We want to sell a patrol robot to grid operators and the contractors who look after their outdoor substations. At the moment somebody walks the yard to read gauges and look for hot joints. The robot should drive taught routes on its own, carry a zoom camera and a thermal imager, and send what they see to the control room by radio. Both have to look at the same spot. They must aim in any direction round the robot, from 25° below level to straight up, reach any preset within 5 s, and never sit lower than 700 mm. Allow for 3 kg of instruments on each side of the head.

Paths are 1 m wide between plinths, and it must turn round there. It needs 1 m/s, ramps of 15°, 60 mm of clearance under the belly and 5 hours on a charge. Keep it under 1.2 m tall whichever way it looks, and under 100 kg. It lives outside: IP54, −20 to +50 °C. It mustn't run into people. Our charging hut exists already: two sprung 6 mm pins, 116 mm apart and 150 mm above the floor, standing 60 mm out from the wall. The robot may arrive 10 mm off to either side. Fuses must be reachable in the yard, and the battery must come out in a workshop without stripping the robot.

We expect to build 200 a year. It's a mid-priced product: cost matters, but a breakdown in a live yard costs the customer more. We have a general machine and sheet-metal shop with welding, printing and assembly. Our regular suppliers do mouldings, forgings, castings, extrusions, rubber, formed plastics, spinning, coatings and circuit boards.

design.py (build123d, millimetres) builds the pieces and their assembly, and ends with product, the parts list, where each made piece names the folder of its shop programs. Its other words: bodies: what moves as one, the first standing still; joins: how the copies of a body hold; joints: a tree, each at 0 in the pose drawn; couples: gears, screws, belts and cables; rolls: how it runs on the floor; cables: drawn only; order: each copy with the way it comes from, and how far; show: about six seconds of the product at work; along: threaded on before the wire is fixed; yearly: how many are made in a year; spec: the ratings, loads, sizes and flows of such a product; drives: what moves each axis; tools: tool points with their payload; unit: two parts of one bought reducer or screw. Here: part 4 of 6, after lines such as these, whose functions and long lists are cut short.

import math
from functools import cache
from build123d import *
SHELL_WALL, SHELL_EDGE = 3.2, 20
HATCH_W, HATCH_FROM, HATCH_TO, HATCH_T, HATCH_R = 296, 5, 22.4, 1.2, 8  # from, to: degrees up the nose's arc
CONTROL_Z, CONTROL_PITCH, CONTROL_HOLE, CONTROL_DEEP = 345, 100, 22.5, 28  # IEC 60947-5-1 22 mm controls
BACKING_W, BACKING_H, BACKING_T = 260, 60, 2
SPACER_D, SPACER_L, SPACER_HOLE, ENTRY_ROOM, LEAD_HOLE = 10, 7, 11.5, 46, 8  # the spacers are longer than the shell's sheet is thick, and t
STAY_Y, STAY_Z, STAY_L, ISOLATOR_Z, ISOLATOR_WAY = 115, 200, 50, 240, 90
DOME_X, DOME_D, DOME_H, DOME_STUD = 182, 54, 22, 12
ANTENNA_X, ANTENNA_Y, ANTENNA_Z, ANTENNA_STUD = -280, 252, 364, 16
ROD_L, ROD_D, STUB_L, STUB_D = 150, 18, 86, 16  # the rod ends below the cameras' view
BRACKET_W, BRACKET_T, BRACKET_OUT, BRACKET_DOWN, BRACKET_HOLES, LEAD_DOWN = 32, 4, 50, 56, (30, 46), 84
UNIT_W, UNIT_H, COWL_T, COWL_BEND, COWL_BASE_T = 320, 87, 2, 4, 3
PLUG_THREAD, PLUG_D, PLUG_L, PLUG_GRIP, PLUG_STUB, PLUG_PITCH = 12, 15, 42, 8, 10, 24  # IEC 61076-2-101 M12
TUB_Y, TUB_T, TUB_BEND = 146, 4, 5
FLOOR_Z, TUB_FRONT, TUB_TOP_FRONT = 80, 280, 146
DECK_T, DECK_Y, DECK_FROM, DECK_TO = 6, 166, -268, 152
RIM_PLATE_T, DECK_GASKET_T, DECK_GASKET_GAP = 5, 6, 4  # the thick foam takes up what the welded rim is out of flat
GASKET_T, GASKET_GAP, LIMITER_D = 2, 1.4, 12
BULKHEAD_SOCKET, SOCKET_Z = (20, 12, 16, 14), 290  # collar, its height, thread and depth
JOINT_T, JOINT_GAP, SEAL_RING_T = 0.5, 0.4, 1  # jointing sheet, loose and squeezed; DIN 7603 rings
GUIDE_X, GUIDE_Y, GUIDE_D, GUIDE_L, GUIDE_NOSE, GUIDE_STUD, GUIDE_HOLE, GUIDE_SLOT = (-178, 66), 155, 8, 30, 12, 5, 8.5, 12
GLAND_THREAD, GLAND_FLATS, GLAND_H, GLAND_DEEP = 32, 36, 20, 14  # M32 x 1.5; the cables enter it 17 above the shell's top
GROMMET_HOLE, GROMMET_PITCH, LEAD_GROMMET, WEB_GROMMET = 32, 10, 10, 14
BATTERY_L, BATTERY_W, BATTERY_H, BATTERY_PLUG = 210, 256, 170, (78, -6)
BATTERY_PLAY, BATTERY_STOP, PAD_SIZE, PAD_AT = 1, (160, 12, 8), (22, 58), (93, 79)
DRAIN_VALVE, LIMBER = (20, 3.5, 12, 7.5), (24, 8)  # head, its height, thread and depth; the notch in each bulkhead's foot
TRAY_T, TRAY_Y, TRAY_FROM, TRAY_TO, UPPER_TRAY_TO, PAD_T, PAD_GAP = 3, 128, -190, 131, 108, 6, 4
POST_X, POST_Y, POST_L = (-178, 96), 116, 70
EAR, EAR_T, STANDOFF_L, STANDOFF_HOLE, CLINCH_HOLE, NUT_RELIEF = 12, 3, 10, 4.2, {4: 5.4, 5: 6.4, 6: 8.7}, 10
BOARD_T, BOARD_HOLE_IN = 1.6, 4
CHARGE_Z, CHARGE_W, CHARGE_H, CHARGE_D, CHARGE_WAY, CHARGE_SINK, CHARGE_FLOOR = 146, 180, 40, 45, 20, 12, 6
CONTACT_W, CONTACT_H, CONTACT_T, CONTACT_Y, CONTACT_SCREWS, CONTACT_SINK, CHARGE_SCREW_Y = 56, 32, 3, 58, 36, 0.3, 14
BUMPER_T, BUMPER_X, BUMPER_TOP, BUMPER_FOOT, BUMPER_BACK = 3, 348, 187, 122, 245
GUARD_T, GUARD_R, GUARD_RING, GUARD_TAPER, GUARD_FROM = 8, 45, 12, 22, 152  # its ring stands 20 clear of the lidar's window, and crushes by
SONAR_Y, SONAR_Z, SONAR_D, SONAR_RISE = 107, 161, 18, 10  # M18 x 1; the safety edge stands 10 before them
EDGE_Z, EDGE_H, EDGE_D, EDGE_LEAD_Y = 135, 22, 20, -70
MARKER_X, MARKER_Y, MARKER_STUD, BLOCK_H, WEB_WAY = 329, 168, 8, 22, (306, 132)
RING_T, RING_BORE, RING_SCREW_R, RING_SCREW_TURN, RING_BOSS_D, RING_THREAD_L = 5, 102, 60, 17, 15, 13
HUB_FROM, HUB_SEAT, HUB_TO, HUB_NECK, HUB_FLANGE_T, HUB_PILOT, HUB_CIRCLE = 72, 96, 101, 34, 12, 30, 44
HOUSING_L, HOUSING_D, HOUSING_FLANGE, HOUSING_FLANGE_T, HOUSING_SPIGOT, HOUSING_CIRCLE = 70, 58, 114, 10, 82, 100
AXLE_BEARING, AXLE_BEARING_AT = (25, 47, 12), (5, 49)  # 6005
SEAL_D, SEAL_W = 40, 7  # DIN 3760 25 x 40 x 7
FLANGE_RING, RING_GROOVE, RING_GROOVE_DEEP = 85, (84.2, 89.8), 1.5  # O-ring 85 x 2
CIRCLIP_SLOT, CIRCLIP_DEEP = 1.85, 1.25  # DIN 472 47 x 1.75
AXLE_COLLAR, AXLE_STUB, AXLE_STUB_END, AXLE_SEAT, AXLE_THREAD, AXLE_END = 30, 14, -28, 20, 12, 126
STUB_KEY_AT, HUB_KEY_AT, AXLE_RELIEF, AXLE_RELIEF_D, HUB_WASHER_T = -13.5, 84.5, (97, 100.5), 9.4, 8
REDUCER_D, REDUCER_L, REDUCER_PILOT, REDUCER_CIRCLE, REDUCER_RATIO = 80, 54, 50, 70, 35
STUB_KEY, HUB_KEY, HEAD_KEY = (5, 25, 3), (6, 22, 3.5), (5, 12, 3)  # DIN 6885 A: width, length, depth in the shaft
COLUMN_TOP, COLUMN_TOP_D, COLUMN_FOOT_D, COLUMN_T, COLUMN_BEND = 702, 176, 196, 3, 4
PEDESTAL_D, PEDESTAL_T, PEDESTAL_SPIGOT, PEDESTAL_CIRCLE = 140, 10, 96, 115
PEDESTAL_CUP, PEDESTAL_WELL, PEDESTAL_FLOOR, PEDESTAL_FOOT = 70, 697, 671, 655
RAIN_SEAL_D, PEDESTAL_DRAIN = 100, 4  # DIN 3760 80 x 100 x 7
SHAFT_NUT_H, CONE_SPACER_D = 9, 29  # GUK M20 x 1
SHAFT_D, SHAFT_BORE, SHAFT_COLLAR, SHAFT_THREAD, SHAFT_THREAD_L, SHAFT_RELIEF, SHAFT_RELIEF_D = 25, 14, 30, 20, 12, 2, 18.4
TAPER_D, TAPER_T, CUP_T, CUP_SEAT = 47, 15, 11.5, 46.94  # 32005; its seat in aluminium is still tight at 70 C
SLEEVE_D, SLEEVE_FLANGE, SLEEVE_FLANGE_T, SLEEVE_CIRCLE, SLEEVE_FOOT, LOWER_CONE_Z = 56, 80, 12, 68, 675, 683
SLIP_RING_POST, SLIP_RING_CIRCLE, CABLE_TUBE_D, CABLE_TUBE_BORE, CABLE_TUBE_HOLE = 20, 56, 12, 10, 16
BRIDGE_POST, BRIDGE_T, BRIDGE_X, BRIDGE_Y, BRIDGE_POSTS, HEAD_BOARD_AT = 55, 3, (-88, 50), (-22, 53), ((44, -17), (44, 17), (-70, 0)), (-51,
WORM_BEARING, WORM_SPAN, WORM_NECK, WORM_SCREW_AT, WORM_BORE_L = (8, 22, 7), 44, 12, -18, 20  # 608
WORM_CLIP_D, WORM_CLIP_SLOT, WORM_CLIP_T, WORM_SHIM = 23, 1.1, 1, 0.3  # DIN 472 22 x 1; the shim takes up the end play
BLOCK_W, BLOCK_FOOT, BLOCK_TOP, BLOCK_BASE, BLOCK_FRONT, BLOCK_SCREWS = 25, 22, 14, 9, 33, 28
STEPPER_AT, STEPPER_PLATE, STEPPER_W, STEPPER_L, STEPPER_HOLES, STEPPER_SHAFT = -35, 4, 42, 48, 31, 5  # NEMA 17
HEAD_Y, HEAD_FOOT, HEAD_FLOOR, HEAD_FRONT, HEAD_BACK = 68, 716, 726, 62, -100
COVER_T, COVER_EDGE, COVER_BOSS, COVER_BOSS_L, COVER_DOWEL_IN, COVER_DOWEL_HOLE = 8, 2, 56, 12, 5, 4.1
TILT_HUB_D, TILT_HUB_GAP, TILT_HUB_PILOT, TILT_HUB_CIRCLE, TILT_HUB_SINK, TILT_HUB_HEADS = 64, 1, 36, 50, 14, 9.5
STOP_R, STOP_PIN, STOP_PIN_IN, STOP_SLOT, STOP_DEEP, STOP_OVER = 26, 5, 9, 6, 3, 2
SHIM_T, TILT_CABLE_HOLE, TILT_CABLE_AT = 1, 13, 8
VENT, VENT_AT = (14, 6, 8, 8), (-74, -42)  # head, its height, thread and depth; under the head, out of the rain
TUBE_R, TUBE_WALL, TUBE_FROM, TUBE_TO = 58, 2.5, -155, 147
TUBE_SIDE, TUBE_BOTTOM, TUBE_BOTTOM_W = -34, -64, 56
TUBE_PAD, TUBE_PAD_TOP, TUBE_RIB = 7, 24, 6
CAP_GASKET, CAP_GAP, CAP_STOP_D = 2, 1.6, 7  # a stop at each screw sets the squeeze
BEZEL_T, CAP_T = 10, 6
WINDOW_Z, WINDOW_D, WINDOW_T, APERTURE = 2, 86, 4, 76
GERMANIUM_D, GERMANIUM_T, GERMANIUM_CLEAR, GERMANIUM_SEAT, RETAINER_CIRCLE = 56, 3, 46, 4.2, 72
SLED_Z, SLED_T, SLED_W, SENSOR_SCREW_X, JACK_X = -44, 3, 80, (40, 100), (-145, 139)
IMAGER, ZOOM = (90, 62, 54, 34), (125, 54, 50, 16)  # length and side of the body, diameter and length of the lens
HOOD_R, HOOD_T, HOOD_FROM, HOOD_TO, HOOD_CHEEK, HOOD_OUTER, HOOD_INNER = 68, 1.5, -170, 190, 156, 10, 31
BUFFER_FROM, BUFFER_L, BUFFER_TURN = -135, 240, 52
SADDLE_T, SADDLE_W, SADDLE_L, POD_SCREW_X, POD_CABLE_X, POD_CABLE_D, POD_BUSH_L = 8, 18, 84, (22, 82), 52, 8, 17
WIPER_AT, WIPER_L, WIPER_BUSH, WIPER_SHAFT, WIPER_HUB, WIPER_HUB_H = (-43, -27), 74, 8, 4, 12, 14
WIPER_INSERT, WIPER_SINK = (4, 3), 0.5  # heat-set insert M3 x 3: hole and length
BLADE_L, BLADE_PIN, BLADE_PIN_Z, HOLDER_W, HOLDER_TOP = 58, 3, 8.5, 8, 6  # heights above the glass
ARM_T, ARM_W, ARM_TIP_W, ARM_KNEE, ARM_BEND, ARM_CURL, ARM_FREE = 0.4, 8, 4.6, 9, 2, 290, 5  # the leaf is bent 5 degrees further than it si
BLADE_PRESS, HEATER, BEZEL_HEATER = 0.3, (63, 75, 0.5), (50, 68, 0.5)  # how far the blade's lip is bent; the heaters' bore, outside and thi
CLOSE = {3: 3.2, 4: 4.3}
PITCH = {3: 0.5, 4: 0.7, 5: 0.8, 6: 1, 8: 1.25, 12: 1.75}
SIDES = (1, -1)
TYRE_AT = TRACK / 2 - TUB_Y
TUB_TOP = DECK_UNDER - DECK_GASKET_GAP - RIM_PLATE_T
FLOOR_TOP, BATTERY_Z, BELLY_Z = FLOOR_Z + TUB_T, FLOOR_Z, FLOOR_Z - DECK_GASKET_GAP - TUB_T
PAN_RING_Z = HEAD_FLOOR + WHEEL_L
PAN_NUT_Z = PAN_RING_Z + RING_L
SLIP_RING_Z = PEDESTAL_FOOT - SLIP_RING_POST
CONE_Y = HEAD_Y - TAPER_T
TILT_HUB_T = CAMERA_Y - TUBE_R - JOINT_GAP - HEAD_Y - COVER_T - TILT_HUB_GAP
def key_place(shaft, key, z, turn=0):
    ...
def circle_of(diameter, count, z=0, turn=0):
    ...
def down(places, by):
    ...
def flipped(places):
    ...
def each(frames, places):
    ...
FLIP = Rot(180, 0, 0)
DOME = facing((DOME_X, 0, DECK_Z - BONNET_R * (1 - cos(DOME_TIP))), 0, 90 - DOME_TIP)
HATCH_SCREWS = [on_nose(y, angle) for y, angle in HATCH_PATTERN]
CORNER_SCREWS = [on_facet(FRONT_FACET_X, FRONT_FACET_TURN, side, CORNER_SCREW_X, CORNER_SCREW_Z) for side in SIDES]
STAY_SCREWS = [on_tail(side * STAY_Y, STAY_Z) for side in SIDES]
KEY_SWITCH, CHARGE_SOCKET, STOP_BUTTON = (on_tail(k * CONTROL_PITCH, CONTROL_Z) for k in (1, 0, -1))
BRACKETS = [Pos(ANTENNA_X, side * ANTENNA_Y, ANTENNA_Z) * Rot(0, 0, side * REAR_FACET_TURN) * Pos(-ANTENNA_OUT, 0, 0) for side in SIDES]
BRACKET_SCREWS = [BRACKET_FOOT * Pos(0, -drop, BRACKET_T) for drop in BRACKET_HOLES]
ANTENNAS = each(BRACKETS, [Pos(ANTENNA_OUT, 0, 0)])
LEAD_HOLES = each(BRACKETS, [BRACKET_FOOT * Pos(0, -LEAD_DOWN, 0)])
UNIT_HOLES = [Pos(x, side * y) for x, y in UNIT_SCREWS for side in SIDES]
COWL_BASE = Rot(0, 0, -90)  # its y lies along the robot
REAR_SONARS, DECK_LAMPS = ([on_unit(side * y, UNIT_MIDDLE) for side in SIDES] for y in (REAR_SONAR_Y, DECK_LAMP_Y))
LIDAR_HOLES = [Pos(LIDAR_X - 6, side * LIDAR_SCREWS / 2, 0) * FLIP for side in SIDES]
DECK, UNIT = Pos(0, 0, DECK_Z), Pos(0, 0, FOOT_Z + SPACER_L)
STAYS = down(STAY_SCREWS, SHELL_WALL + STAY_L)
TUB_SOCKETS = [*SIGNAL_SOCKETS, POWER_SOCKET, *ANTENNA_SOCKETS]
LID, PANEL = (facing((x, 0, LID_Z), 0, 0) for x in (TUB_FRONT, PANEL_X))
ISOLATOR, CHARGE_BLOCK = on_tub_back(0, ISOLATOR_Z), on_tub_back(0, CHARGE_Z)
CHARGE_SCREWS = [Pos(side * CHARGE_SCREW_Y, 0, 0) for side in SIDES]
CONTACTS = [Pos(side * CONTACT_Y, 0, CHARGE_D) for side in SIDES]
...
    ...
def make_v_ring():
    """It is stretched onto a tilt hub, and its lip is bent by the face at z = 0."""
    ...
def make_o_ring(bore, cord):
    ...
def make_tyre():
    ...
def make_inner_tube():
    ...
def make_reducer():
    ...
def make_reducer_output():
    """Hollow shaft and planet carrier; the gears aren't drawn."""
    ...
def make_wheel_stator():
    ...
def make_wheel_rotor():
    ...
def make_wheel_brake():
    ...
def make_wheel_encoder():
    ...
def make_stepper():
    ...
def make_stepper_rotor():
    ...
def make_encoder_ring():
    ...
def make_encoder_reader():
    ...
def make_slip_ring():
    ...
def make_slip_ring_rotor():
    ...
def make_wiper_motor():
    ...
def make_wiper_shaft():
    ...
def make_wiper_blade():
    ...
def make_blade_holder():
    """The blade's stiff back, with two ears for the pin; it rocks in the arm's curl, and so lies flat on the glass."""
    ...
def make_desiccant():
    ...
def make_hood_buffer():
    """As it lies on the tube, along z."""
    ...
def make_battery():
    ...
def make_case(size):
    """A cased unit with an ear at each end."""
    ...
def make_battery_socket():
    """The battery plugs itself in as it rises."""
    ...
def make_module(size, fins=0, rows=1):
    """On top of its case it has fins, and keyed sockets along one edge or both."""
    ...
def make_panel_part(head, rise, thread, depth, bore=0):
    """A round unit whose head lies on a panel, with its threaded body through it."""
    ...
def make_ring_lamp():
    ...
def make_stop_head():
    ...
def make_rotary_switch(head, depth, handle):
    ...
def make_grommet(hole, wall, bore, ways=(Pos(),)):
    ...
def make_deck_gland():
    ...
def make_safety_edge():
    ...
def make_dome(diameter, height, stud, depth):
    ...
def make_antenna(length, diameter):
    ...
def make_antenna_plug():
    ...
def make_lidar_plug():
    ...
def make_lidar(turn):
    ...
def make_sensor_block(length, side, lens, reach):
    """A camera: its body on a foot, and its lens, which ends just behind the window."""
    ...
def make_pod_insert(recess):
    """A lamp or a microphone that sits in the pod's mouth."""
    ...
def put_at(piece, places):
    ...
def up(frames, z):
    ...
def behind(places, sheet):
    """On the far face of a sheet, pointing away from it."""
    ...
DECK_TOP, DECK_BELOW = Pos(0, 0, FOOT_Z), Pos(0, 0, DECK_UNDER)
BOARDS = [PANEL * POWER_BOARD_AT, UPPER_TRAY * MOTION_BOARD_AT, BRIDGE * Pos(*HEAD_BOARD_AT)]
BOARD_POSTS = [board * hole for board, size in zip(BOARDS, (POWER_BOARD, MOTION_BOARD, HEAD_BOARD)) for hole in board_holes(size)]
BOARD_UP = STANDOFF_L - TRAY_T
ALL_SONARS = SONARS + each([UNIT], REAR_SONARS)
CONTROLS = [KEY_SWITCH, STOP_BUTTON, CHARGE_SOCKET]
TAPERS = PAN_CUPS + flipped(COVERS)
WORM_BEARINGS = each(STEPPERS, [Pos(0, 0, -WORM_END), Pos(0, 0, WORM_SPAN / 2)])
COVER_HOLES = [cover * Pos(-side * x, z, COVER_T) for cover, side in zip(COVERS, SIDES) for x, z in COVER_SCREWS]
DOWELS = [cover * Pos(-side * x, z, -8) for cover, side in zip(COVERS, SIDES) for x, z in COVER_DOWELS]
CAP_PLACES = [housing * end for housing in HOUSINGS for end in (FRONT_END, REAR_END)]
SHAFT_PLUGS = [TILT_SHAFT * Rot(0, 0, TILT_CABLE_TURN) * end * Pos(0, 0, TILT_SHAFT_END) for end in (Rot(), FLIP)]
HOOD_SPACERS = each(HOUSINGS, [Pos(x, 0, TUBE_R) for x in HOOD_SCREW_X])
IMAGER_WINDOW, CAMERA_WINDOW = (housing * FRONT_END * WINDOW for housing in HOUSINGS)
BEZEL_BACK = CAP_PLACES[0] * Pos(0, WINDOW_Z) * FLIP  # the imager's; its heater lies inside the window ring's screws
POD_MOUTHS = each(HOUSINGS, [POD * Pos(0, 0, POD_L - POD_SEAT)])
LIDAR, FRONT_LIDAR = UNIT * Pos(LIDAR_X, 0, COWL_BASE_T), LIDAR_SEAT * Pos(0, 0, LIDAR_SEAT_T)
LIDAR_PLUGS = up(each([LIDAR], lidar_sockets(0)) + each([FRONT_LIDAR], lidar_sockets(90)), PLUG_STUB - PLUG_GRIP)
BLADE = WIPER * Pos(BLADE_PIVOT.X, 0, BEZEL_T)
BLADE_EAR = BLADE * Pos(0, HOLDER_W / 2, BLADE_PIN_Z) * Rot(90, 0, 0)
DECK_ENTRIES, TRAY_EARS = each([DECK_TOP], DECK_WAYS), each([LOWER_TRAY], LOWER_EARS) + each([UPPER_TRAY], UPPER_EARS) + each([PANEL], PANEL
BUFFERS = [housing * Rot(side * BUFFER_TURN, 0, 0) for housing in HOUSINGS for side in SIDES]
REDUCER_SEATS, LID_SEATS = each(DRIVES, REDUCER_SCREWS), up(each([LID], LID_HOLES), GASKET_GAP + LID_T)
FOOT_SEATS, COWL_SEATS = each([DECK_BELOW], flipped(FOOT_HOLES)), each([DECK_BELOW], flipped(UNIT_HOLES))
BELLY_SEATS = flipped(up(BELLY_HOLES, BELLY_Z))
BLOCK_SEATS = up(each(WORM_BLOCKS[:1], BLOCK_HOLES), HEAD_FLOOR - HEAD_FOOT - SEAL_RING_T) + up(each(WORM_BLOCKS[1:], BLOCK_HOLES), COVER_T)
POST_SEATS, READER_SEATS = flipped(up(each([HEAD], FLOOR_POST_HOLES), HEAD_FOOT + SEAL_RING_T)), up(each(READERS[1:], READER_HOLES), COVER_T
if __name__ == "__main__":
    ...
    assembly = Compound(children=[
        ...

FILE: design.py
        *put_at(make_nut(BULKHEAD_SOCKET[2], 19, 4), behind(TUB_SOCKETS, TUB_T)),  # Socket nut
        ISOLATOR * make_rotary_switch(44, 42, 30),  # Battery isolator-1
        ISOLATOR * Pos(0, 0, -TUB_T) * FLIP * make_nut(22, 27, 5),  # Isolator nut-1
        *put_at(make_post(5, 8, STAY_L, 6), STAYS),  # Shell stay
        CHARGE_BLOCK * make_charge_block(),  # Charge block-1
        *put_at(make_charge_contact(), each([CHARGE_BLOCK], CONTACTS)),  # Charge contact
        *put_at(make_countersunk_screw(4, 12), down(each(each([CHARGE_BLOCK], CONTACTS), CONTACT_HOLES), CONTACT_SINK)),  # Contact screw, nylon patch
        *put_at(make_button_screw(5, 12), up(each([CHARGE_BLOCK], CHARGE_SCREWS), CHARGE_FLOOR)),  # Charge block screw, thread lock
        make_bumper(),  # Bumper-1
        *put_at(make_button_screw(5, 10), BUMPER_SCREWS),  # Bumper screw, thread lock
        Pos(BUMPER_X, 0, EDGE_Z) * make_safety_edge(),  # Safety edge-1
        *put_at(make_panel_part(22, SONAR_RISE, SONAR_D, 16), ALL_SONARS),  # Ultrasonic sensor
        *put_at(make_nut(SONAR_D, 22, 4), flipped(down(SONARS, BUMPER_T) + down(ALL_SONARS[2:], COWL_T))),  # Sensor nut
        LIDAR_SEAT * make_lidar_seat(),  # Lidar seat-1
        FRONT_LIDAR * make_lidar(90),  # Front lidar-1
        *put_at(make_button_screw(4, 20), FRONT_LIDAR_SCREWS),  # Front lidar screw, thread lock
        UNDERSIDE * make_lidar_guard(),  # Lidar guard-1
        *put_at(make_button_screw(5, 16), flipped(up(GUARD_HOLES, FLOOR_Z - GUARD_T))),  # Guard screw, thread lock
        make_left_corner_block(),  # Left corner block-1
        make_right_corner_block(),  # Right corner block-1
        *put_at(make_dome(26, 22, MARKER_STUD, BUMPER_T + BLOCK_H + 6), MARKERS),  # Marker lamp
        *put_at(make_nut(MARKER_STUD, 11, 3), flipped(down(MARKERS, BUMPER_T + BLOCK_H))),  # Marker nut
        *put_at(make_insert(5, 8), down(CORNER_SCREWS, SHELL_WALL)),  # Insert
        Pos(0, 0, BATTERY_Z) * make_battery(),  # Battery-1
        BELLY * make_belly_plate(),  # Belly plate-1
        Pos(0, 0, BELLY_Z + TUB_T) * make_belly_gasket(),  # Belly gasket-1
        *put_at(make_ring(6.1, LIMITER_D, DECK_GASKET_GAP), up(BELLY_HOLES, BELLY_Z + TUB_T)),  # Belly gasket stop
        *put_at(make_sealing_ring(5), BELLY_SEATS),  # Belly screw seal
        *put_at(make_button_screw(5, 20), up(BELLY_SEATS, SEAL_RING_T)),  # Belly screw, nylon patch
        BELLY * FLIP * make_panel_part(*DRAIN_VALVE),  # Drain valve-1
        BELLY * Pos(0, 0, TUB_T) * make_nut(DRAIN_VALVE[2], 15, 3),  # Drain nut-1
        *put_at(make_battery_pad(), [Pos(x * PAD_AT[0], y * PAD_AT[1], BATTERY_Z + BATTERY_H) for x in SIDES for y in SIDES]),  # Battery pad
        LOWER_TRAY * make_lower_tray(),  # Lower tray-1
        *put_at(make_button_screw(5, 8), each([LOWER_TRAY], TRAY_HOLES) + each([UPPER_TRAY], POSTS)),  # Tray screw, thread lock
        *put_at(make_post(5, 8, POST_L, 6), each([LOWER_TRAY], POSTS)),  # Tray post
        UPPER_TRAY * make_upper_tray(),  # Upper tray-1
        *put_at(make_clinch_nut(5), behind(each([LOWER_TRAY], POSTS), TRAY_T)),  # Post nut
        *put_at(make_clinch_nut(4), behind(TRAY_EARS, EAR_T + TRAY_T)),  # Module nut
        *put_at(make_module(DRIVER, 6), each([LOWER_TRAY], DRIVERS_AT)),  # Servo driver
        LOWER_TRAY * CONVERTER_24_AT * make_module(CONVERTER_24, 4),  # Converter 24 V-1
        LOWER_TRAY * CONVERTER_12_AT * make_module(CONVERTER_12, 3),  # Converter 12 V-1
        LOWER_TRAY * PRECHARGE_AT * make_module(PRECHARGE),  # Precharge resistor-1
        LOWER_TRAY * BATTERY_SOCKET_AT * make_battery_socket(),  # Battery socket-1
        LOWER_TRAY * CHOPPER_AT * make_module(CHOPPER, 3),  # Brake chopper-1
        *put_at(make_case(DUMP), DUMPS),  # Dump resistor
        *put_at(make_clinch_nut(4), behind(DUMP_EARS, EAR_T + TUB_T)),  # Resistor nut
        *put_at(make_button_screw(4, 10), DUMP_EARS),  # Resistor screw, thread lock
        UPPER_TRAY * SAFETY_RELAY_AT * make_module(SAFETY_RELAY, rows=2),  # Safety relay-1
        LOWER_TRAY * CONTACTOR_AT * make_module(CONTACTOR),  # Contactor-1
        PANEL * FUSE_HOLDER_AT * make_module(FUSE_HOLDER),  # Main fuse-1
        UPPER_TRAY * COMPUTER_AT * make_module(COMPUTER, 10),  # Computer-1
        UPPER_TRAY * RADIO_AT * make_module(RADIO),  # Wireless bridge-1
        UPPER_TRAY * SWITCH_AT * make_module(SWITCH),  # Ethernet switch-1
        IMU_AT * make_module(IMU),  # Inertial unit-1
        *put_at(make_button_screw(4, 8), TRAY_EARS + ears(IMU_AT, IMU)),  # Module screw, thread lock
        BOARDS[0] * Pos(0, 0, BOARD_UP) * make_power_board(),  # Power board-1
        BOARDS[1] * Pos(0, 0, BOARD_UP) * make_motion_board(),  # Motion board-1
        BOARDS[2] * Pos(0, 0, BOARD_UP) * make_head_board(),  # Head board-1
        *put_at(make_ring(3, STANDOFF_HOLE, STANDOFF_L), down(BOARD_POSTS, TRAY_T)),  # Board standoff
        *put_at(make_cap_screw(3, 8), up(BOARD_POSTS, BOARD_UP + BOARD_T)),  # Board screw, thread lock

        *put_at(make_axle_housing(), DRIVES),  # Axle housing
        *put_at(make_o_ring(FLANGE_RING, 2), up(DRIVES, RING_GROOVE_DEEP / 2)),  # Flange O-ring
        *put_at(make_cap_screw(6, 20), each(DRIVES, FLANGE_SCREWS)),  # Flange screw, thread lock
        *put_at(make_axle(), AXLES),  # Axle
        *put_at(make_inner_ring(AXLE_BEARING, 32), each(AXLES, [Pos(0, 0, z) for z in AXLE_BEARING_AT])),  # Axle bearing inner ring
        *put_at(make_outer_ring(AXLE_BEARING, 32), each(DRIVES, [Pos(0, 0, z) for z in AXLE_BEARING_AT])),  # Axle bearing outer ring
        *put_at(make_circlip(AXLE_BEARING[1] + 2 * CIRCLIP_DEEP, 4.4, 1.75), up(DRIVES, CIRCLIP_AT - 1.75)),  # Axle circlip
        *put_at(make_shaft_seal(SHAFT_D, SEAL_D), flipped(up(DRIVES, HOUSING_L - 0.5) + up(COVERS, COVER_T))),  # Shaft seal
        *put_at(make_key(STUB_KEY), each(AXLES, [key_place(AXLE_STUB, STUB_KEY, STUB_KEY_AT)])),  # Reducer key
        *put_at(make_key(HUB_KEY), each(AXLES, [key_place(AXLE_SEAT, HUB_KEY, HUB_KEY_AT)])),  # Hub key
        *put_at(make_reducer(), DRIVES),  # Reducer housing
        *put_at(make_reducer_output(), AXLES),  # Reducer output
        *put_at(make_wheel_stator(), DRIVES),  # Wheel motor stator
        *put_at(make_wheel_rotor(), DRIVES),  # Wheel motor rotor
        *put_at(make_wheel_brake(), DRIVES),  # Wheel brake
        *put_at(make_wheel_encoder(), DRIVES),  # Wheel encoder
        *put_at(make_sealing_ring(5), REDUCER_SEATS),  # Reducer screw seal
        *put_at(make_cap_screw(5, 25), up(REDUCER_SEATS, SEAL_RING_T)),  # Reducer screw, thread lock
        *put_at(make_wheel_hub(), AXLES),  # Wheel hub
        *put_at(make_ring(13.5, 24, HUB_WASHER_T), up(AXLES, HUB_TO)),  # Hub washer
        *put_at(make_nut(AXLE_THREAD, 18, 10.8, 3.6), up(AXLES, HUB_TO + HUB_WASHER_T)),  # Hub nut
        *put_at(make_rim(), AXLES),  # Rim
        *put_at(make_rim_ring(), up(AXLES, RIM_IN)),  # Rim ring
        *put_at(make_cap_screw(6, 16), each(up(AXLES, RIM_IN - RING_T), flipped(RING_HOLES))),  # Rim screw, thread lock
        *put_at(make_tyre(), up(AXLES, TYRE_AT)),  # Tyre
        *put_at(make_inner_tube(), up(AXLES, TYRE_AT)),  # Inner tube
        *put_at(make_cap_screw(6, 20), each(AXLES, WHEEL_SCREWS)),  # Wheel screw, thread lock

        DECK_TOP * make_deck_plate(),  # Deck plate-1
        *put_at(make_deck_gland(), DECK_ENTRIES),  # Deck entry
        *put_at(make_nut(GLAND_THREAD, GLAND_FLATS + 2, 5), behind(DECK_ENTRIES, DECK_T)),  # Deck entry nut
        *put_at(make_guide_pin(), each([DECK_BELOW], GUIDES)),  # Guide pin
        *put_at(make_cap_screw(5, 14), flipped(up(DECK_HOLES, TUB_TOP))),  # Deck screw, nylon patch
        make_shell(),  # Shell-1
        make_hatch(),  # Hatch-1
        *put_at(make_insert(3, 3), HATCH_SCREWS),  # Hatch insert
        *put_at(make_button_screw(3, 5), up(HATCH_SCREWS, HATCH_T)),  # Hatch screw, nylon patch
        *put_at(make_button_screw(5, 12), CORNER_SCREWS + STAY_SCREWS),  # Skirt screw, nylon patch
        DOME * make_dome(DOME_D, DOME_H, DOME_STUD, 12),  # Satellite antenna-1
        DOME * Pos(0, 0, -SHELL_WALL - 0.1) * FLIP * make_nut(DOME_STUD, 15, 3),  # Dome nut-1
        KEY_SWITCH * make_rotary_switch(30, CONTROL_DEEP, 12),  # Power switch-1
        STOP_BUTTON * make_panel_part(29.5, 11, 22, CONTROL_DEEP),  # Stop button-1
        STOP_BUTTON * make_stop_head(),  # Stop button head-1
        CHARGE_SOCKET * make_panel_part(32, 14, 22, CONTROL_DEEP),  # Charge socket-1
        CHARGE_SOCKET * Pos(0, 0, -SHELL_WALL) * make_control_plate(),  # Control plate-1
        *put_at(make_nut(22, 27, 5), flipped(down(CONTROLS, SHELL_WALL + BACKING_T) + down(each([UNIT], DECK_LAMPS), COWL_T))),  # Control nut
        *put_at(make_antenna_bracket(), BRACKETS),  # Antenna bracket
        *put_at(make_button_screw(5, 16), each(BRACKETS, BRACKET_SCREWS)),  # Bracket screw
        *put_at(make_ring(5.3, 15, 1), behind(each(BRACKETS, BRACKET_SCREWS), BRACKET_T + SHELL_WALL)),  # Bracket washer
        *put_at(make_nut(5, 8, 4.7, 1.5), behind(each(BRACKETS, BRACKET_SCREWS), BRACKET_T + SHELL_WALL + 1)),  # Bracket nut
        *put_at(make_grommet(LEAD_HOLE, SHELL_WALL, 4.6), LEAD_HOLES),  # Antenna grommet
        ANTENNAS[0] * make_antenna(ROD_L, ROD_D),  # Rod antenna-1
        ANTENNAS[1] * make_antenna(STUB_L, STUB_D),  # Stub antenna-1
        *put_at(make_nut(ANTENNA_STUD, 19, 4), flipped(down(ANTENNAS, BRACKET_T))),  # Antenna nut
        *put_at(make_antenna_plug(), down(ANTENNAS, 12)),  # Antenna plug
        UNIT * make_sensor_cowl(),  # Sensor cowl-1
        UNIT * COWL_BASE * make_cowl_base(),  # Cowl base-1
        *put_at(make_ring_lamp(), each([UNIT], DECK_LAMPS)),  # Deck lamp
        LIDAR * make_lidar(0),  # Lidar-1
        *put_at(make_button_screw(4, 10), each([UNIT], LIDAR_HOLES)),  # Lidar screw, thread lock
        *put_at(make_lidar_plug(), LIDAR_PLUGS),  # Lidar plug
        *put_at(make_clinch_nut(5), up(each([UNIT], UNIT_HOLES), COWL_BASE_T)),  # Cowl nut
        *put_at(make_sealing_ring(5), COWL_SEATS),  # Cowl screw seal
        *put_at(make_button_screw(5, 20), up(COWL_SEATS, SEAL_RING_T)),  # Cowl screw, nylon patch

        Pos(0, 0, COLUMN_TOP - COLUMN_T) * FLIP * make_column(),  # Column-1
        DECK_TOP * make_foot_ring(),  # Foot ring-1
        *put_at(make_ring(6.4, SPACER_D, SPACER_L), each([DECK_TOP], UNIT_HOLES)),  # Foot spacer
        *put_at(make_sealing_ring(6), FOOT_SEATS),  # Foot screw seal
        *put_at(make_cap_screw(6, 16), up(FOOT_SEATS, SEAL_RING_T)),  # Foot screw, nylon patch
        Pos(0, 0, COLUMN_TOP + JOINT_GAP / 2) * make_pedestal_gasket(),  # Pedestal gasket-1
        make_pedestal(),  # Pedestal-1
        Pos(0, 0, COLUMN_TOP + PEDESTAL_T) * FLIP * make_shaft_seal(SLEEVE_FLANGE, RAIN_SEAL_D),  # Rain seal-1
        *put_at(make_cap_screw(8, 12), flipped(up(PEDESTAL_HOLES, COLUMN_TOP - COLUMN_T))),  # Pedestal screw, thread lock
        PAN_SHAFT * make_pan_shaft(),  # Pan shaft-1
        *put_at(make_key(HEAD_KEY), each([PAN_SHAFT], PAN_KEYS) + each([TILT_SHAFT], TILT_KEYS)),  # Shaft key
        *put_at(make_shaft_nut(), [Pos(0, 0, PEDESTAL_FOOT) * FLIP, Pos(0, 0, PAN_NUT_Z)]),  # Shaft nut
        *put_at(make_taper_cup(), TAPERS),  # Taper bearing cup
        *put_at(make_taper_cone(), TAPERS),  # Taper bearing cone
        Pos(0, 0, LOWER_CONE_Z + TAPER_T) * make_ring(SHAFT_D + 0.1, CONE_SPACER_D, HEAD_FLOOR - LOWER_CONE_Z - 2 * TAPER_T),  # Cone spacer-1
        HEAD * make_pan_sleeve(),  # Pan sleeve-1
        Pos(0, 0, SLEEVE_FOOT) * make_shaft_seal(SHAFT_COLLAR, TAPER_D),  # Pan seal-1
        HEAD * Pos(0, 0, HEAD_FOOT - JOINT_GAP / 2) * make_sleeve_gasket(),  # Sleeve gasket-1
        *put_at(make_cap_screw(5, 20), each([HEAD], SLEEVE_SCREWS)),  # Sleeve screw, thread lock
        *put_at(make_worm_wheel(), [PAN_SHAFT * Pos(0, 0, HEAD_FLOOR + BLOCK_FOOT), TILT_SHAFT * Pos(0, 0, TILT_WHEEL_AT) * FLIP]),  # Worm wheel
        *put_at(make_encoder_ring(), [Pos(0, 0, PAN_RING_Z), TILT_SHAFT * Pos(0, 0, TILT_RING_AT)]),  # Encoder ring
        *put_at(make_encoder_reader(), READERS),  # Encoder reader
        *put_at(make_cap_screw(3, 8), up(each(READERS[:1], READER_HOLES), BRIDGE_T)),  # Pan reader screw, thread lock
        *put_at(make_sealing_ring(3), READER_SEATS),  # Reader screw seal
        *put_at(make_button_screw(3, 16), up(READER_SEATS, SEAL_RING_T)),  # Tilt reader screw, thread lock
        *put_at(make_post(3, 5.5, SLIP_RING_POST, 6), flipped(up(SLIP_RING_HOLES, PEDESTAL_FOOT))),  # Slip ring post
        Pos(0, 0, SLIP_RING_Z) * make_slip_ring(),  # Slip ring-1
        Pos(0, 0, SLIP_RING_Z) * make_slip_ring_rotor(),  # Slip ring rotor-1
        *put_at(make_cap_screw(3, 8), flipped(up(SLIP_RING_HOLES, SLIP_RING_Z - 3))),  # Slip ring screw, nylon patch
        BRIDGE * Pos(0, 0, 2) * make_cable_tube(),  # Cable tube-1
        Pos(0, 0, TUBE_SEAL_Z) * make_tube_seal(),  # Tube seal-1
        BRIDGE * make_grommet(CABLE_TUBE_HOLE, BRIDGE_T, CABLE_TUBE_D - 0.3),  # Tube grommet-1
        BRIDGE * make_bridge(),  # Bridge-1
        *put_at(make_post(4, 7, BRIDGE_POST, 0), [HEAD * Pos(*p, HEAD_FLOOR) * Rot(0, 0, 90) for p in BRIDGE_POSTS]),  # Bridge post
        *put_at(make_button_screw(4, 10), [BRIDGE * Pos(*p) for p in BRIDGE_POSTS]),  # Bridge screw, thread lock
        *put_at(make_sealing_ring(4), POST_SEATS),  # Post screw seal
        *put_at(make_button_screw(4, 16), up(POST_SEATS, SEAL_RING_T)),  # Post screw, thread lock
        *put_at(make_worm_block(), WORM_BLOCKS),  # Worm block
        *put_at(make_worm(), WORMS),  # Worm
        *put_at(make_inner_ring(WORM_BEARING, 12.5), WORM_BEARINGS),  # Worm bearing inner ring
        *put_at(make_outer_ring(WORM_BEARING, 12.5), WORM_BEARINGS),  # Worm bearing outer ring
        *put_at(make_ring(16, WORM_BEARING[1] - 0.1, WORM_SHIM), up(STEPPERS, WORM_END)),  # Worm shim

        *put_at(make_circlip(WORM_CLIP_D, 2.5, WORM_CLIP_T), each(STEPPERS, [Pos(0, 0, WORM_CLIPS[0]), Pos(0, 0, WORM_END + WORM_SHIM)])),  # Worm circlip
        *put_at(make_stepper(), up(STEPPERS, STEPPER_AT)),  # Stepper
        *put_at(make_stepper_rotor(), up(WORMS, STEPPER_AT)),  # Stepper rotor
        *put_at(make_cap_screw(3, 8), each(STEPPERS, STEPPER_SCREWS)),  # Stepper screw, thread lock
        *put_at(make_set_screw(3, 4), each(WORMS, [WORM_SCREW])),  # Worm set screw, thread lock
        *put_at(make_sealing_ring(5), BLOCK_SEATS),  # Block screw seal
        *put_at(make_button_screw(5, 16), up(BLOCK_SEATS, SEAL_RING_T)),  # Block screw, thread lock
        HEAD_AXIS * make_head_housing(),  # Head housing-1
        HEAD * Pos(*VENT_AT, HEAD_FOOT) * FLIP * make_panel_part(*VENT),  # Head vent-1
        *put_at(make_cover_gasket(), [HEAD_AXIS * Plane.XZ.offset(-side * (HEAD_Y - JOINT_GAP / 2)).location for side in SIDES]),  # Cover gasket
        COVERS[0] * make_left_cover(),  # Left cover-1
        COVERS[1] * make_right_cover(),  # Right cover-1
        *put_at(make_dowel(4, 12), DOWELS),  # Cover dowel
        *put_at(make_button_screw(4, 16), COVER_HOLES),  # Cover screw, thread lock

        TILT_SHAFT * make_tilt_shaft(),  # Tilt shaft-1
        TILT_SHAFT * Pos(0, 0, CONE_Y - SHIM_T) * make_ring(SHAFT_D + 0.1, 35, SHIM_T),  # Shim-1
        TILT_SHAFT * TILT_CABLE * FLIP * make_ring(TILT_CABLE_HOLE - 1, TILT_CABLE_HOLE - 0.04, (SHAFT_COLLAR - SHAFT_BORE) / 2),  # Shaft bush-1
        *put_at(make_shaft_plug(), SHAFT_PLUGS),  # Shaft plug
        *put_at(make_tilt_hub(), TILT_HUBS),  # Tilt hub
        *put_at(make_v_ring(), down(TILT_HUBS, TILT_HUB_GAP)),  # Hub seal
        *put_at(make_hub_gasket(), up(TILT_HUBS, TILT_HUB_T + JOINT_GAP / 2)),  # Hub gasket
        *put_at(make_dowel(STOP_PIN, 12), each(TILT_HUBS, [Pos(STOP_R, 0, STOP_PIN_IN - 12)])),  # Stop pin
        *put_at(make_set_screw(5, 16), down(each(TILT_HUBS, TILT_SET_SCREWS), (TILT_HUB_D - SHAFT_D) / 2 - 16)),  # Hub set screw, thread lock
        *put_at(make_cap_screw(5, 12), each(TILT_HUBS, TILT_HUB_SCREWS)),  # Housing screw, thread lock
        HOUSINGS[0] * make_imager_tube(),  # Imager tube-1
        HOUSINGS[1] * make_camera_tube(),  # Camera tube-1
        *put_at(make_cap_gasket(), up(CAP_PLACES, (CAP_GASKET - CAP_GAP) / 2)),  # Cap gasket
        CAP_PLACES[0] * make_imager_bezel(),  # Imager bezel-1
        CAP_PLACES[2] * make_camera_bezel(),  # Camera bezel-1
        *put_at(make_rear_cap(), CAP_PLACES[1::2]),  # Rear cap
        *put_at(make_ring(CLOSE[4], CAP_STOP_D, CAP_GAP), flipped(each(CAP_PLACES, CAP_HOLES))),  # Cap gasket stop
        *put_at(make_countersunk_screw(4, 20), up(each(CAP_PLACES[::2], CAP_HOLES), BEZEL_T)),  # Bezel screw, thread lock
        *put_at(make_countersunk_screw(4, 16), up(each(CAP_PLACES[1::2], CAP_HOLES), CAP_T)),  # Cap screw, thread lock
        *put_at(make_desiccant(), flipped(CAP_PLACES[1::2])),  # Desiccant
        CAMERA_WINDOW * make_dowel(WINDOW_D, WINDOW_T, 0.3),  # Camera window-1
        CAMERA_WINDOW * FLIP * make_ring(*HEATER),  # Window heater-1
        IMAGER_WINDOW * FLIP * make_dowel(GERMANIUM_D, GERMANIUM_T, 0.3),  # Germanium window-1
        IMAGER_WINDOW * Pos(0, 0, -(GERMANIUM_T + GERMANIUM_SEAT) / 2) * make_o_ring(GERMANIUM_D - 3, 1.5),  # Window O-ring-1
        IMAGER_WINDOW * make_window_ring(),  # Window ring-1
        BEZEL_BACK * make_ring(*BEZEL_HEATER),  # Bezel heater-1
        *put_at(make_countersunk_screw(3, 10), up(each([IMAGER_WINDOW], RETAINER_HOLES), WINDOW_T)),  # Window ring screw, thread lock
        *put_at(make_sled(), up(HOUSINGS, SLED_Z)),  # Sled
        *put_at(make_set_screw(4, SLED_Z - TUBE_BOTTOM), each(HOUSINGS, JACKS)),  # Sled set screw, thread lock
        HOUSINGS[0] * make_sensor_block(*IMAGER),  # Thermal imager-1
        HOUSINGS[1] * make_sensor_block(*ZOOM),  # Zoom camera-1
        *put_at(make_button_screw(4, 10), each(HOUSINGS, SENSOR_HOLES)),  # Sled screw, thread lock
        HOUSINGS[0] * make_imager_hood(),  # Imager hood-1
        HOUSINGS[1] * make_camera_hood(),  # Camera hood-1
        *put_at(make_ring(4.3, 8, HOOD_R - TUBE_R - 0.1), HOOD_SPACERS),  # Hood spacer
        *put_at(make_hood_buffer(), each(BUFFERS, [Pos(BUFFER_FROM + BUFFER_L, 0, 0) * Rot(0, -90, 0)])),  # Hood buffer
        *put_at(make_button_screw(4, 20), up(HOOD_SPACERS, HOOD_R + HOOD_T - TUBE_R)),  # Hood screw, thread lock
        *put_at(make_ring(2.2, POD_CABLE_D + 0.2, POD_BUSH_L), each(HOUSINGS, [Pos(POD_CABLE_X, 0, TUBE_BOTTOM + TUBE_RIB - POD_BUSH_L)])),  # Pod bush
        *put_at(make_saddle(), up(HOUSINGS, TUBE_BOTTOM)),  # Saddle
        *put_at(make_pod(), each(HOUSINGS, [POD])),  # Pod
        *put_at(make_cap_screw(4, 16), each(HOUSINGS, flipped(up(POD_HOLES, POD_SEAT_Z)))),  # Pod screw, thread lock
        POD_MOUTHS[0] * make_pod_insert(2),  # Microphone-1
        POD_MOUTHS[1] * make_pod_insert(9),  # Fill lamp-1
        WIPER * make_wiper_motor(),  # Wiper motor-1
        WIPER * make_wiper_shaft(),  # Wiper shaft-1
        WIPER * make_wiper_hub(),  # Wiper hub-1
        *put_at(make_insert(3, WIPER_INSERT[1]), [WIPER * WIPER_SCREW * Pos(0, 0, -WIPER_SINK), WIPER * ARM_SEAT]),  # Wiper insert
        WIPER * WIPER_SCREW * Pos(0, 0, -WIPER_SINK) * make_set_screw(3, 4),  # Wiper set screw, nylon patch-1
        WIPER * make_wiper_arm(),  # Wiper arm-1
        WIPER * ARM_SEAT * Pos(0, 0, ARM_T) * make_button_screw(3, 4),  # Wiper arm screw, nylon patch-1
        BLADE * make_blade_holder(),  # Blade holder-1
        BLADE_EAR * make_dowel(BLADE_PIN, HOLDER_W),  # Blade pin-1
        BLADE * make_wiper_blade(),  # Wiper blade-1
    ])


# ======== The product


def at(place, x=0, y=0, z=0):
    return [round(v, 3) for v in (place * Pos(x, y, z)).position]


def way(place, sign=1):
    return [round(sign * v, 5) for v in place.z_axis.direction]


def span(name, count, batch=0):
    """The names of a batch of copies; a screw's lock may be left out of the name."""
    piece = next(piece for piece in pieces if piece.split(",")[0] == name)
    return [f"{piece}-{batch * count + k + 1}" for k in range(count)]


def named(batch, **counts):
    return [copy for name, count in counts.items() for copy in span(name.replace("_", " "), count, batch)]


def made(name, material, finish, **more):
    return {name: {"folder": name.lower().replace(" ", "_"), "material": material, "finish": finish, **more}}


def bought(name, what, material=None, finish=None, grams=None, *threads):
    entry = {"bought": what, "material": material, "finish": finish, "grams": grams, "threads": list(threads)}
    return {name: {key: value for key, value in entry.items() if value}}


def standard(what, *names):
    return {name: {"bought": what, "finish": "stainless steel"} for name in names}


def locked(what, *names):
    """The thread lock also seals the holes that are tapped through."""
    return standard(what, *(f"{name}, thread lock" for name in names))


def patched(what, *names):
    """Beside plastics, which thread lock would crack, and on covers that come off often."""
    return standard(what, *(f"{name}, nylon patch" for name in names))


def sealing_rings(d, *names):
    bore, outside = SEAL_RINGS[d]
    return {name: {"bought": f"sealing ring DIN 7603 A {int(bore * 2) / 2:g} x {outside} x {SEAL_RING_T}, soft aluminium", "material": "aluminium 1050-H14", "finish": "aluminium", "grams": d / 40} for name in names}


def grommet(name, hole, grams):
    return bought(name, f"cable grommet for a hole of {hole}", "rubber EPDM", "black rubber", grams)


def thread(male, d, pitch, start, end, place=Pos()):
    return {"male": male, "d": d, "pitch": pitch, "from": at(place, 0, 0, start), "to": at(place, 0, 0, end)}


def nut(name, d, pitch, height, grams):
    return bought(name, f"panel nut M{d} x {pitch}", "stainless steel 304", "stainless steel", grams, thread(False, d, pitch, 0, height))


def circlip(name, size, grams):
    return {name: {"bought": f"circlip for a bore, DIN 472 {size}", "material": "spring steel", "finish": "blackened spring steel", "grams": grams, "flexible": True}}


def post(name, d, length, stud, grams):
    """A stud goes in with thread lock."""
    ends = [thread(False, d, PITCH[d], length, length - 2.5 * d), thread(True, d, PITCH[d], 0, -stud) if stud else thread(False, d, PITCH[d], 0, 2.5 * d)]
    return bought(name, f"hexagon standoff M{d} x {length}, {'male' if stud else 'female'}-female, stainless", "stainless steel 303", "stainless steel", grams, *ends)


SHEET, BAR, SHAFT_STEEL = "aluminium 5052-H32", "aluminium 6061-T6", "alloy steel 42CrMo4"
JOINTING = "rubber NBR"  # fibre-filled jointing sheet
WHITE, IVORY, BLACK, DARK = "#f2f4f6 paint", "#deddd2 paint", "black paint", "#2b2e33 paint"
GEARMOTOR = "planetary gearmotor: servo motor 36 V 200 W 3000 rpm 0.64 N m, reducer 35:1 with hollow shaft 14, spring brake 24 V 0.6 N m, encoder 2500 lines"  # the front brakes alone give 0.4 g, and the rear wheels would lift at 0.55
STEPPER = "hybrid stepper motor NEMA 17, 48 long, 2 A, 0.59 N m, D shaft 5"
TYRE = "pneumatic tyre 266 x 94 for a rim of 140, with inner tube, 135 kg"
TAPER = "taper roller bearing 32005, 25 x 47 x 15"
ENCODER = "magnetic encoder ring and reader 41, bore 25, absolute 18 bit, air gap 0.3 to 1.3"
SLIP_RING = "capsule slip ring 22 mm with flange, 4 x 6 A and 14 x 2 A, 100 Mbit Ethernet, potted leads, IP65"
WIPER_MOTOR = "wiper gear motor 16 mm, 12 V 2 W, 30 rpm, 0.25 N m, with encoder and sealed M8 bush"
STOP = "emergency stop button with a latching mushroom head, for a hole of 22, two NC contacts, short body with a plug-in lead at the back, IP67"
LIDAR_UNIT = "planar lidar scanner, 190 degrees, 25 Hz, 24 V 4 W, with safety outputs, three sets of protective and warning fields chosen by inputs, two M12 sockets on a swivel, metal housing, IP67"
WIPER_BLADE = "wiper blade 58 long, rubber in a holder with a centre pivot"

pieces = {
    **made("Tub floor", SHEET, BLACK), **made("Tub side", SHEET, BLACK), **made("Bulkhead", SHEET, BLACK), **made("Tub rim", SHEET, BLACK),
    **made("Battery stop", SHEET, BLACK), **made("Service lid", SHEET, BLACK), **made("Fuse panel", SHEET, BLACK), **made("Lidar seat", SHEET, "black anodised aluminium"), **made("Control plate", SHEET, "aluminium"),
    **made("Deck plate", SHEET, "anodised aluminium"), **made("Lower tray", SHEET, "anodised aluminium"), **made("Upper tray", SHEET, "anodised aluminium"),
    **made("Belly plate", SHEET, BLACK), **made("Belly gasket", "foam", "black foam"), **made("Lidar guard", SHEET, BLACK),
    **made("Deck gasket", "foam", "black foam"), **made("Lid gasket", "foam", "black foam"), **made("Battery pad", "foam", "black foam"), **made("Cap gasket", "rubber EPDM", "grey rubber"),
    **made("Pedestal gasket", JOINTING, "grey rubber"), **made("Sleeve gasket", JOINTING, "grey rubber"), **made("Cover gasket", JOINTING, "grey rubber"), **made("Hub gasket", JOINTING, "grey rubber"),
    **made("Charge block", "acetal (POM)", "black plastic"), **made("Charge contact", "copper", "nickel"), **made("Bumper", SHEET, BLACK),
    **made("Left corner block", "PA12", "black plastic"), **made("Right corner block", "PA12", "black plastic"),
    **made("Power board", "FR4", "green"), **made("Motion board", "FR4", "green"), **made("Head board", "FR4", "green"),
    **made("Axle housing", BAR, "black anodised aluminium"), **made("Axle", SHAFT_STEEL, "zinc steel"), **made("Wheel hub", "steel C45", "zinc steel"),
    **made("Rim", "aluminium A356", "aluminium", inside=BLACK), **made("Rim ring", SHEET, BLACK),  # the rim is A356-T6, and its casting radii aren't drawn
    **made("Shell", "ASA", "#f2f4f6 plastic"), **made("Hatch", SHEET, WHITE), **made("Antenna bracket", SHEET, WHITE), **made("Sensor cowl", SHEET, DARK), **made("Cowl base", SHEET, DARK),
    **made("Column", "aluminium 3003-H14", WHITE), **made("Foot ring", SHEET, WHITE), **made("Pedestal", BAR, "black anodised aluminium"),  # the column is spun from 3003-O, and annealed between its stages
    **made("Pan shaft", SHAFT_STEEL, "zinc steel"), **made("Pan sleeve", BAR, "black anodised aluminium"), **made("Cable tube", "stainless steel 304", "stainless steel"), **made("Bridge", SHEET, "aluminium"),
    **made("Worm", SHAFT_STEEL, "steel"), **made("Worm block", BAR, "aluminium"),
    **made("Head housing", "aluminium A356", IVORY), **made("Left cover", BAR, IVORY), **made("Right cover", BAR, IVORY),
    **made("Tilt shaft", SHAFT_STEEL, "zinc steel"), **made("Tilt hub", BAR, IVORY),
    **made("Imager tube", "aluminium 6063-T6", IVORY), **made("Camera tube", "aluminium 6063-T6", IVORY), **made("Imager bezel", BAR, IVORY), **made("Camera bezel", BAR, IVORY),
    **made("Rear cap", SHEET, IVORY), **made("Window ring", BAR, "black anodised aluminium"), **made("Sled", SHEET, "aluminium"),
    **made("Imager hood", SHEET, IVORY), **made("Camera hood", SHEET, IVORY), **made("Pod", BAR, IVORY), **made("Saddle", SHEET, "black anodised aluminium"),
    **made("Wiper hub", "PA12", "black plastic"), **made("Wiper arm", "stainless spring steel 301", "stainless steel", flexible=True),

    **locked("ISO4762 M3x8", "Board screw", "Pan reader screw", "Stepper screw"), **locked("ISO4762 M4x16", "Pod screw"), **locked("ISO4762 M5x12", "Housing screw"), **locked("ISO4762 M5x20", "Sleeve screw"),
    **locked("ISO4762 M5x25", "Reducer screw"), **locked("ISO4762 M6x16", "Rim screw"), **locked("ISO4762 M6x20", "Flange screw", "Wheel screw"), **locked("ISO4762 M8x12", "Pedestal screw"),
    **locked("ISO7380 M3x16", "Tilt reader screw"), **locked("ISO7380 M4x8", "Module screw"), **locked("ISO7380 M4x10", "Lidar screw", "Bridge screw", "Sled screw", "Resistor screw"), **locked("ISO7380 M4x16", "Post screw", "Cover screw"), **locked("ISO7380 M4x20", "Hood screw", "Front lidar screw"),
    **locked("ISO7380 M5x8", "Tray screw"), **locked("ISO7380 M5x10", "Bumper screw"), **locked("ISO7380 M5x12", "Charge block screw"), **locked("ISO7380 M5x16", "Block screw", "Guard screw"),
    **locked("ISO10642 M3x10", "Window ring screw"), **locked("ISO10642 M4x16", "Cap screw"), **locked("ISO10642 M4x20", "Bezel screw"), **locked("ISO4026 M3x4", "Worm set screw"), **locked("ISO4026 M4x20", "Sled set screw"), **locked("ISO4026 M5x16", "Hub set screw"),
    **patched("ISO4762 M3x8", "Slip ring screw"), **patched("ISO4762 M5x14", "Deck screw"), **patched("ISO4762 M6x16", "Foot screw"), **patched("ISO4026 M3x4", "Wiper set screw"),
    **patched("ISO7380 M3x5", "Hatch screw"), **patched("ISO10642 M4x12", "Contact screw"), **patched("ISO7380 M5x12", "Skirt screw", "Lid screw"), **patched("ISO7380 M5x20", "Cowl screw", "Belly screw"),
    **patched("ISO7380 M3x4", "Wiper arm screw"), **patched("ISO7380 M4x10", "Fan screw"), **standard("ISO2338 3x8", "Blade pin"),
    **standard("ISO7380 M5x16", "Bracket screw"), **standard("ISO7040 M5", "Bracket nut"), **standard("ISO7040 M12", "Hub nut"),  # the hub nut is drawn up to 25 N m
    **standard("CLINCH M4", "Module nut", "Fan nut", "Resistor nut"), **standard("CLINCH M5", "Tub nut", "Bulkhead nut", "Post nut", "Cowl nut"), **standard("CLINCH M6", "Clinch nut"), **standard("STANDOFF M3x10", "Board standoff"),
    **standard("ISO2338 4x12", "Cover dowel"), **standard("ISO2338 5x12", "Stop pin"), **bought("Insert", "INSERT M5x8"), **bought("Hatch insert", "INSERT M3x3"), **bought("Wiper insert", "INSERT M3x3"),
    **sealing_rings(3, "Reader screw seal"), **sealing_rings(4, "Post screw seal"), **sealing_rings(5, "Lid screw seal", "Reducer screw seal", "Cowl screw seal", "Block screw seal", "Belly screw seal"), **sealing_rings(6, "Foot screw seal"),
    **nut("Socket nut", BULKHEAD_SOCKET[2], 1.5, 4, 3.5), **nut("Dome nut", DOME_STUD, 1.5, 3, 1.9), **nut("Isolator nut", 22, 1.5, 5, 9.8), **nut("Control nut", 22, 1.5, 5, 9.8),
    **nut("Sensor nut", SONAR_D, 1, 4, 5.2), **nut("Marker nut", MARKER_STUD, 0.75, 3, 1.3), **nut("Antenna nut", ANTENNA_STUD, 1, 4, 3.5),
    **nut("Deck entry nut", GLAND_THREAD, 1.5, 5, 17), **nut("Drain nut", DRAIN_VALVE[2], 1.5, 3, 1.9),
    **post("Shell stay", 5, STAY_L, 6, 21), **post("Tray post", 5, POST_L, 6, 29), **post("Slip ring post", 3, SLIP_RING_POST, 6, 4), **post("Bridge post", 4, BRIDGE_POST, 0, 16),
    **bought("Shaft nut", "slotted shaft lock nut GUK M20 x 1, with a nylon insert", "steel C45", "zinc steel", 22, thread(False, SHAFT_THREAD, 1, 0, SHAFT_NUT_H)),  # drawn up to 30 N m, against the spacer
    **bought("Cone spacer", "bearing spacer sleeve 25 x 29 x 13, chosen to set the preload", "steel C45", "ground steel", 17),
    **bought("Worm wheel", "worm wheel, module 1.25, 60 teeth, throated for a single right-hand worm of 18, bronze CuSn12, bore 25 H7 with keyway", "phosphor bronze", "bronze", 470),
    **bought("Foot spacer", "spacer sleeve 6.4 x 10 x 7", "stainless steel 303", "stainless steel", 2.6), **bought("Deck gasket stop", "spacer sleeve 6.1 x 12 x 4", "stainless steel 303", "stainless steel", 2.7), **bought("Hood spacer", "spacer sleeve 4.3 x 8 x 10, aluminium", BAR, "aluminium", 1),
    **bought("Belly gasket stop", "spacer sleeve 6.1 x 12 x 4", "stainless steel 303", "stainless steel", 2.7), **bought("Cap gasket stop", "spacer ring 4.3 x 7 x 1.6", "stainless steel 303", "stainless steel", 0.3),
    **bought("Guide pin", "locating pin 8 x 30 with a tapered nose and a pre-coated M5 stud, stainless", "stainless steel 303", "stainless steel", 10, thread(True, GUIDE_STUD, PITCH[GUIDE_STUD], 0, DECK_T - 0.5)),
    **bought("Hub washer", "thick washer DIN 7989, 13.5 x 24 x 8", "steel", "zinc steel", 19), **bought("Shim", "shim ring DIN 988 25 x 35 x 1, chosen to set the preload", "spring steel", "steel", 3.7),
    **bought("Gasket stop", "shim ring DIN 988 6 x 12 x 1.4, stainless", "stainless steel 304", "stainless steel", 0.9), **bought("Worm shim", "shim ring DIN 988 16 x 22 x 0.3, chosen to take up the end play", "spring steel", "steel", 0.4),
    **bought("Bracket washer", "large washer ISO 7093, 5.3 x 15 x 1, stainless", "stainless steel 304", "stainless steel", 1.2),
    **bought("Reducer key", "parallel key DIN6885 A 5 x 5 x 25, steel C45", "steel C45", "bright steel", 4.7), **bought("Hub key", "parallel key DIN6885 A 6 x 6 x 22, steel C45", "steel C45", "bright steel", 5.9),
    **bought("Shaft key", "parallel key DIN6885 A 5 x 5 x 12, steel C45", "steel C45", "bright steel", 2.1),
    **circlip("Axle circlip", "47 x 1.75", 6.3), **circlip("Worm circlip", "22 x 1", 1.1),
    **bought("Axle bearing inner ring", "BEARING 6005"), **bought("Axle bearing outer ring", "BEARING 6005"), **bought("Worm bearing inner ring", "BEARING 608"), **bought("Worm bearing outer ring", "BEARING 608"),
    **bought("Taper bearing cup", TAPER, "bearing steel 100Cr6", "ground steel", 36), **bought("Taper bearing cone", TAPER, "bearing steel 100Cr6", "ground steel", 74),
    **bought("Shaft seal", "rotary shaft seal 25 x 40 x 7, type AS, nbr", "rubber", "black rubber", 12), **bought("Pan seal", "rotary shaft seal 30 x 47 x 7, type AS, nbr", "rubber", "black rubber", 16),
    **bought("Rain seal", "rotary shaft seal 80 x 100 x 7, type AS, nbr", "rubber", "black rubber", 30), **bought("Hub seal", "V-ring VA-65, nbr", "rubber", "black rubber", 5),
    **bought("Flange O-ring", f"ORING {FLANGE_RING}x2"), **bought("Window O-ring", f"ORING {GERMANIUM_D - 3}x1.5"),
    **bought("Cable entry", "split cable entry grommet for a hole of 32, four cables with their plugs on, IP54", "rubber EPDM", "black rubber", 8),  # it closes round the cables, and has plugs for the ways that are left; they are drawn open
    **bought("Deck entry", "split cable gland M32 x 1.5 with its O-ring, three cables with their plugs on, IP68", "PA6", "black plastic", 34, thread(True, GLAND_THREAD, 1.5, 0, -GLAND_DEEP)),
    **bought("Drain valve", "one-way drain plug M12 x 1.5 with umbrella valve and O-ring, IP67", "stainless steel 303", "stainless steel", 11, thread(True, DRAIN_VALVE[2], 1.5, 0, -DRAIN_VALVE[3])),
    **bought("Head vent", "membrane vent plug M8 x 1.25 with its O-ring, IP67", "PA6", "black plastic", 1.5, thread(True, VENT[2], PITCH[VENT[2]], 0, -VENT[3])),
    **bought("Shaft plug", "split sealing plug for a bore of 14, with a flange of 34, four cables of 2 to 3", "rubber EPDM", "black rubber", 3.3),  # the ways that are left are plugged; they are drawn open
    **bought("Desiccant", "desiccant pack 56 x 40 x 10, molecular sieve, self-adhesive", "molecular sieve", "white plastic", 16),  # renewed whenever the cap comes off
    **bought("Tube seal", "rotary shaft seal 12 x 16 x 3, type G, nbr", "rubber", "black rubber", 0.6),
    **bought("Lidar plug", "straight cable plug M12 x 1, moulded on its lead, IP67", "TPU", "black plastic", 14, thread(False, PLUG_THREAD, 1, 0, PLUG_GRIP)),  # A-coded for supply and signals, D-coded for Ethernet
    **grommet("Lead grommet", LEAD_GROMMET, 0.8), **grommet("Bumper grommet", WEB_GROMMET, 0.8), **grommet("Antenna grommet", LEAD_HOLE, 0.4), **grommet("Tube grommet", CABLE_TUBE_HOLE, 1),
    **bought("Shaft bush", "cable bush 12 x 13 x 8, nylon", "PA6", "white plastic", 0.2), **bought("Pod bush", "rubber plug 8 x 17 for a cable of 2", "rubber EPDM", "black rubber", 1),
    **bought("Hood buffer", "self-adhesive buffer strip 9 x 10, 240 long", "rubber EPDM", "grey rubber", 24),
    **bought("Filter fan", "filter fan 80 mm with louvre, mat, gasket and thermostat, 12 V 2 W, 30 m3/h, IP54", "ABS V0", "black plastic", 170), **bought("Outlet filter", "outlet filter 80 mm with louvre, mat and gasket, IP54", "ABS V0", "black plastic", 80),
    **{name: entry for name, what in (("Signal socket", "bulkhead socket M12, eight poles, A-coded"), ("Power socket", "bulkhead socket M12, five poles, L-coded, 63 V 16 A"), ("Antenna socket", "bulkhead socket TNC, 50 ohm"))
       for entry in bought(name, f"{what}, on an M16 body with its O-ring, IP67", "brass", "nickel", 24, thread(True, BULKHEAD_SOCKET[2], 1.5, 0, -BULKHEAD_SOCKET[3])).values()},
    **bought("Tyre", TYRE, "rubber", "black rubber", 950), "Inner tube": {"bought": TYRE, "material": "butyl rubber", "finish": "black rubber", "grams": 190, "flexible": True},  # 1.4 bar; the tube's wall is drawn thick

    **bought("Reducer housing", GEARMOTOR, "steel", "steel", 1000, *(thread(False, 5, 0.8, 0, -13, p) for p in circle_of(REDUCER_CIRCLE, 4, -TUB_T))), **bought("Reducer output", GEARMOTOR, "steel", "ground steel", 560),
    **bought("Wheel motor stator", GEARMOTOR, "laminated steel and copper", BLACK, 760), **bought("Wheel motor rotor", GEARMOTOR, "steel and magnets", "steel", 380),
    **bought("Wheel brake", GEARMOTOR, "steel", "zinc steel", 400), **bought("Wheel encoder", GEARMOTOR, "PC", "black plastic", 50),
    **bought("Stepper", STEPPER, "laminated steel", BLACK, 270, *(thread(False, 3, 0.5, 0, -4.5, Pos(p.position.X, p.position.Y)) for p in STEPPER_SCREWS)), **bought("Stepper rotor", STEPPER, "steel", "ground steel", 100),
    **bought("Encoder ring", ENCODER, "mild steel S235", "blackened steel", 62), **bought("Encoder reader", ENCODER, "zinc", "zinc", 32, *(thread(False, 3, 0.5, 0, -8, p) for p in READER_HOLES)),
    **bought("Slip ring", SLIP_RING, "PC", "black plastic", 35), **bought("Slip ring rotor", SLIP_RING, "PC", "black plastic", 15),
    **bought("Wiper motor", WIPER_MOTOR, "stainless steel 304", "stainless steel", 42, thread(True, WIPER_BUSH, 1.25, 0, BEZEL_T)), **bought("Wiper shaft", WIPER_MOTOR, "stainless steel 303", "stainless steel", 8),
    **bought("Wiper blade", WIPER_BLADE, "rubber EPDM", "black rubber", 0.6), **bought("Blade holder", WIPER_BLADE, "PA6-GF30", "black plastic", 1),

    # The shell only keeps sun and rain off: the tub, the head and the camera housings are sealed, and what lies outside them is sealed in itself
    **bought("Battery", "lithium iron phosphate battery 36 V 50 Ah in a flame-retardant box, with two grips, a blind-mate plug, thermistors, 100 W heating foil, and a protection board that counts the charge and reports by CAN", "ABS V0", "#2a5fa8 plastic", 16700),
    **bought("Battery isolator", "rotary battery isolator switch 60 V 63 A, IP65", "PA6", "red plastic", 120, thread(True, 22, 1.5, 0, -14)),
    **bought("Main fuse", "fuse holder with MIDI fuse 58 V 40 A", "PA6", "black plastic", 45), **bought("Contactor", "DC contactor 48 V 100 A with mirror contact, coil 24 V with suppressor", "PA6", "grey plastic", 220),
    **bought("Precharge resistor", "precharge resistor 47 ohm 25 W with series diode, aluminium case", "aluminium", "aluminium", 40),
    **bought("Battery socket", "floating blind-mate battery socket 60 V 75 A, two poles and four signal pins, touch-proof", "PBT-GF30 V0", "black plastic", 45),
    **bought("Brake chopper", "brake chopper for a 36 V bus, on at 46 V, off at 45 V, 15 A, with two outputs", "aluminium", "black anodised aluminium", 140),
    **bought("Dump resistor", "braking resistor 8.2 ohm 100 W, aluminium case, with thermal cut-out and a two-core lead", "aluminium", "aluminium", 230),
    **bought("Safety relay", "configurable two-channel safety relay 24 V, with inputs for stop button, safety edge, lidar and contactor feedback, speed and direction monitor for four encoders, field-select outputs, Modbus, and delayed, fused outputs of 4 A", "PA6", "yellow plastic", 300),
    **bought("Servo driver", "twin servo driver 24 to 48 V, 2 x 8 A, 20 A peak, CAN, with two-channel safe torque off, encoder outputs, and brake outputs on a supply of their own", "aluminium", "black anodised aluminium", 460),
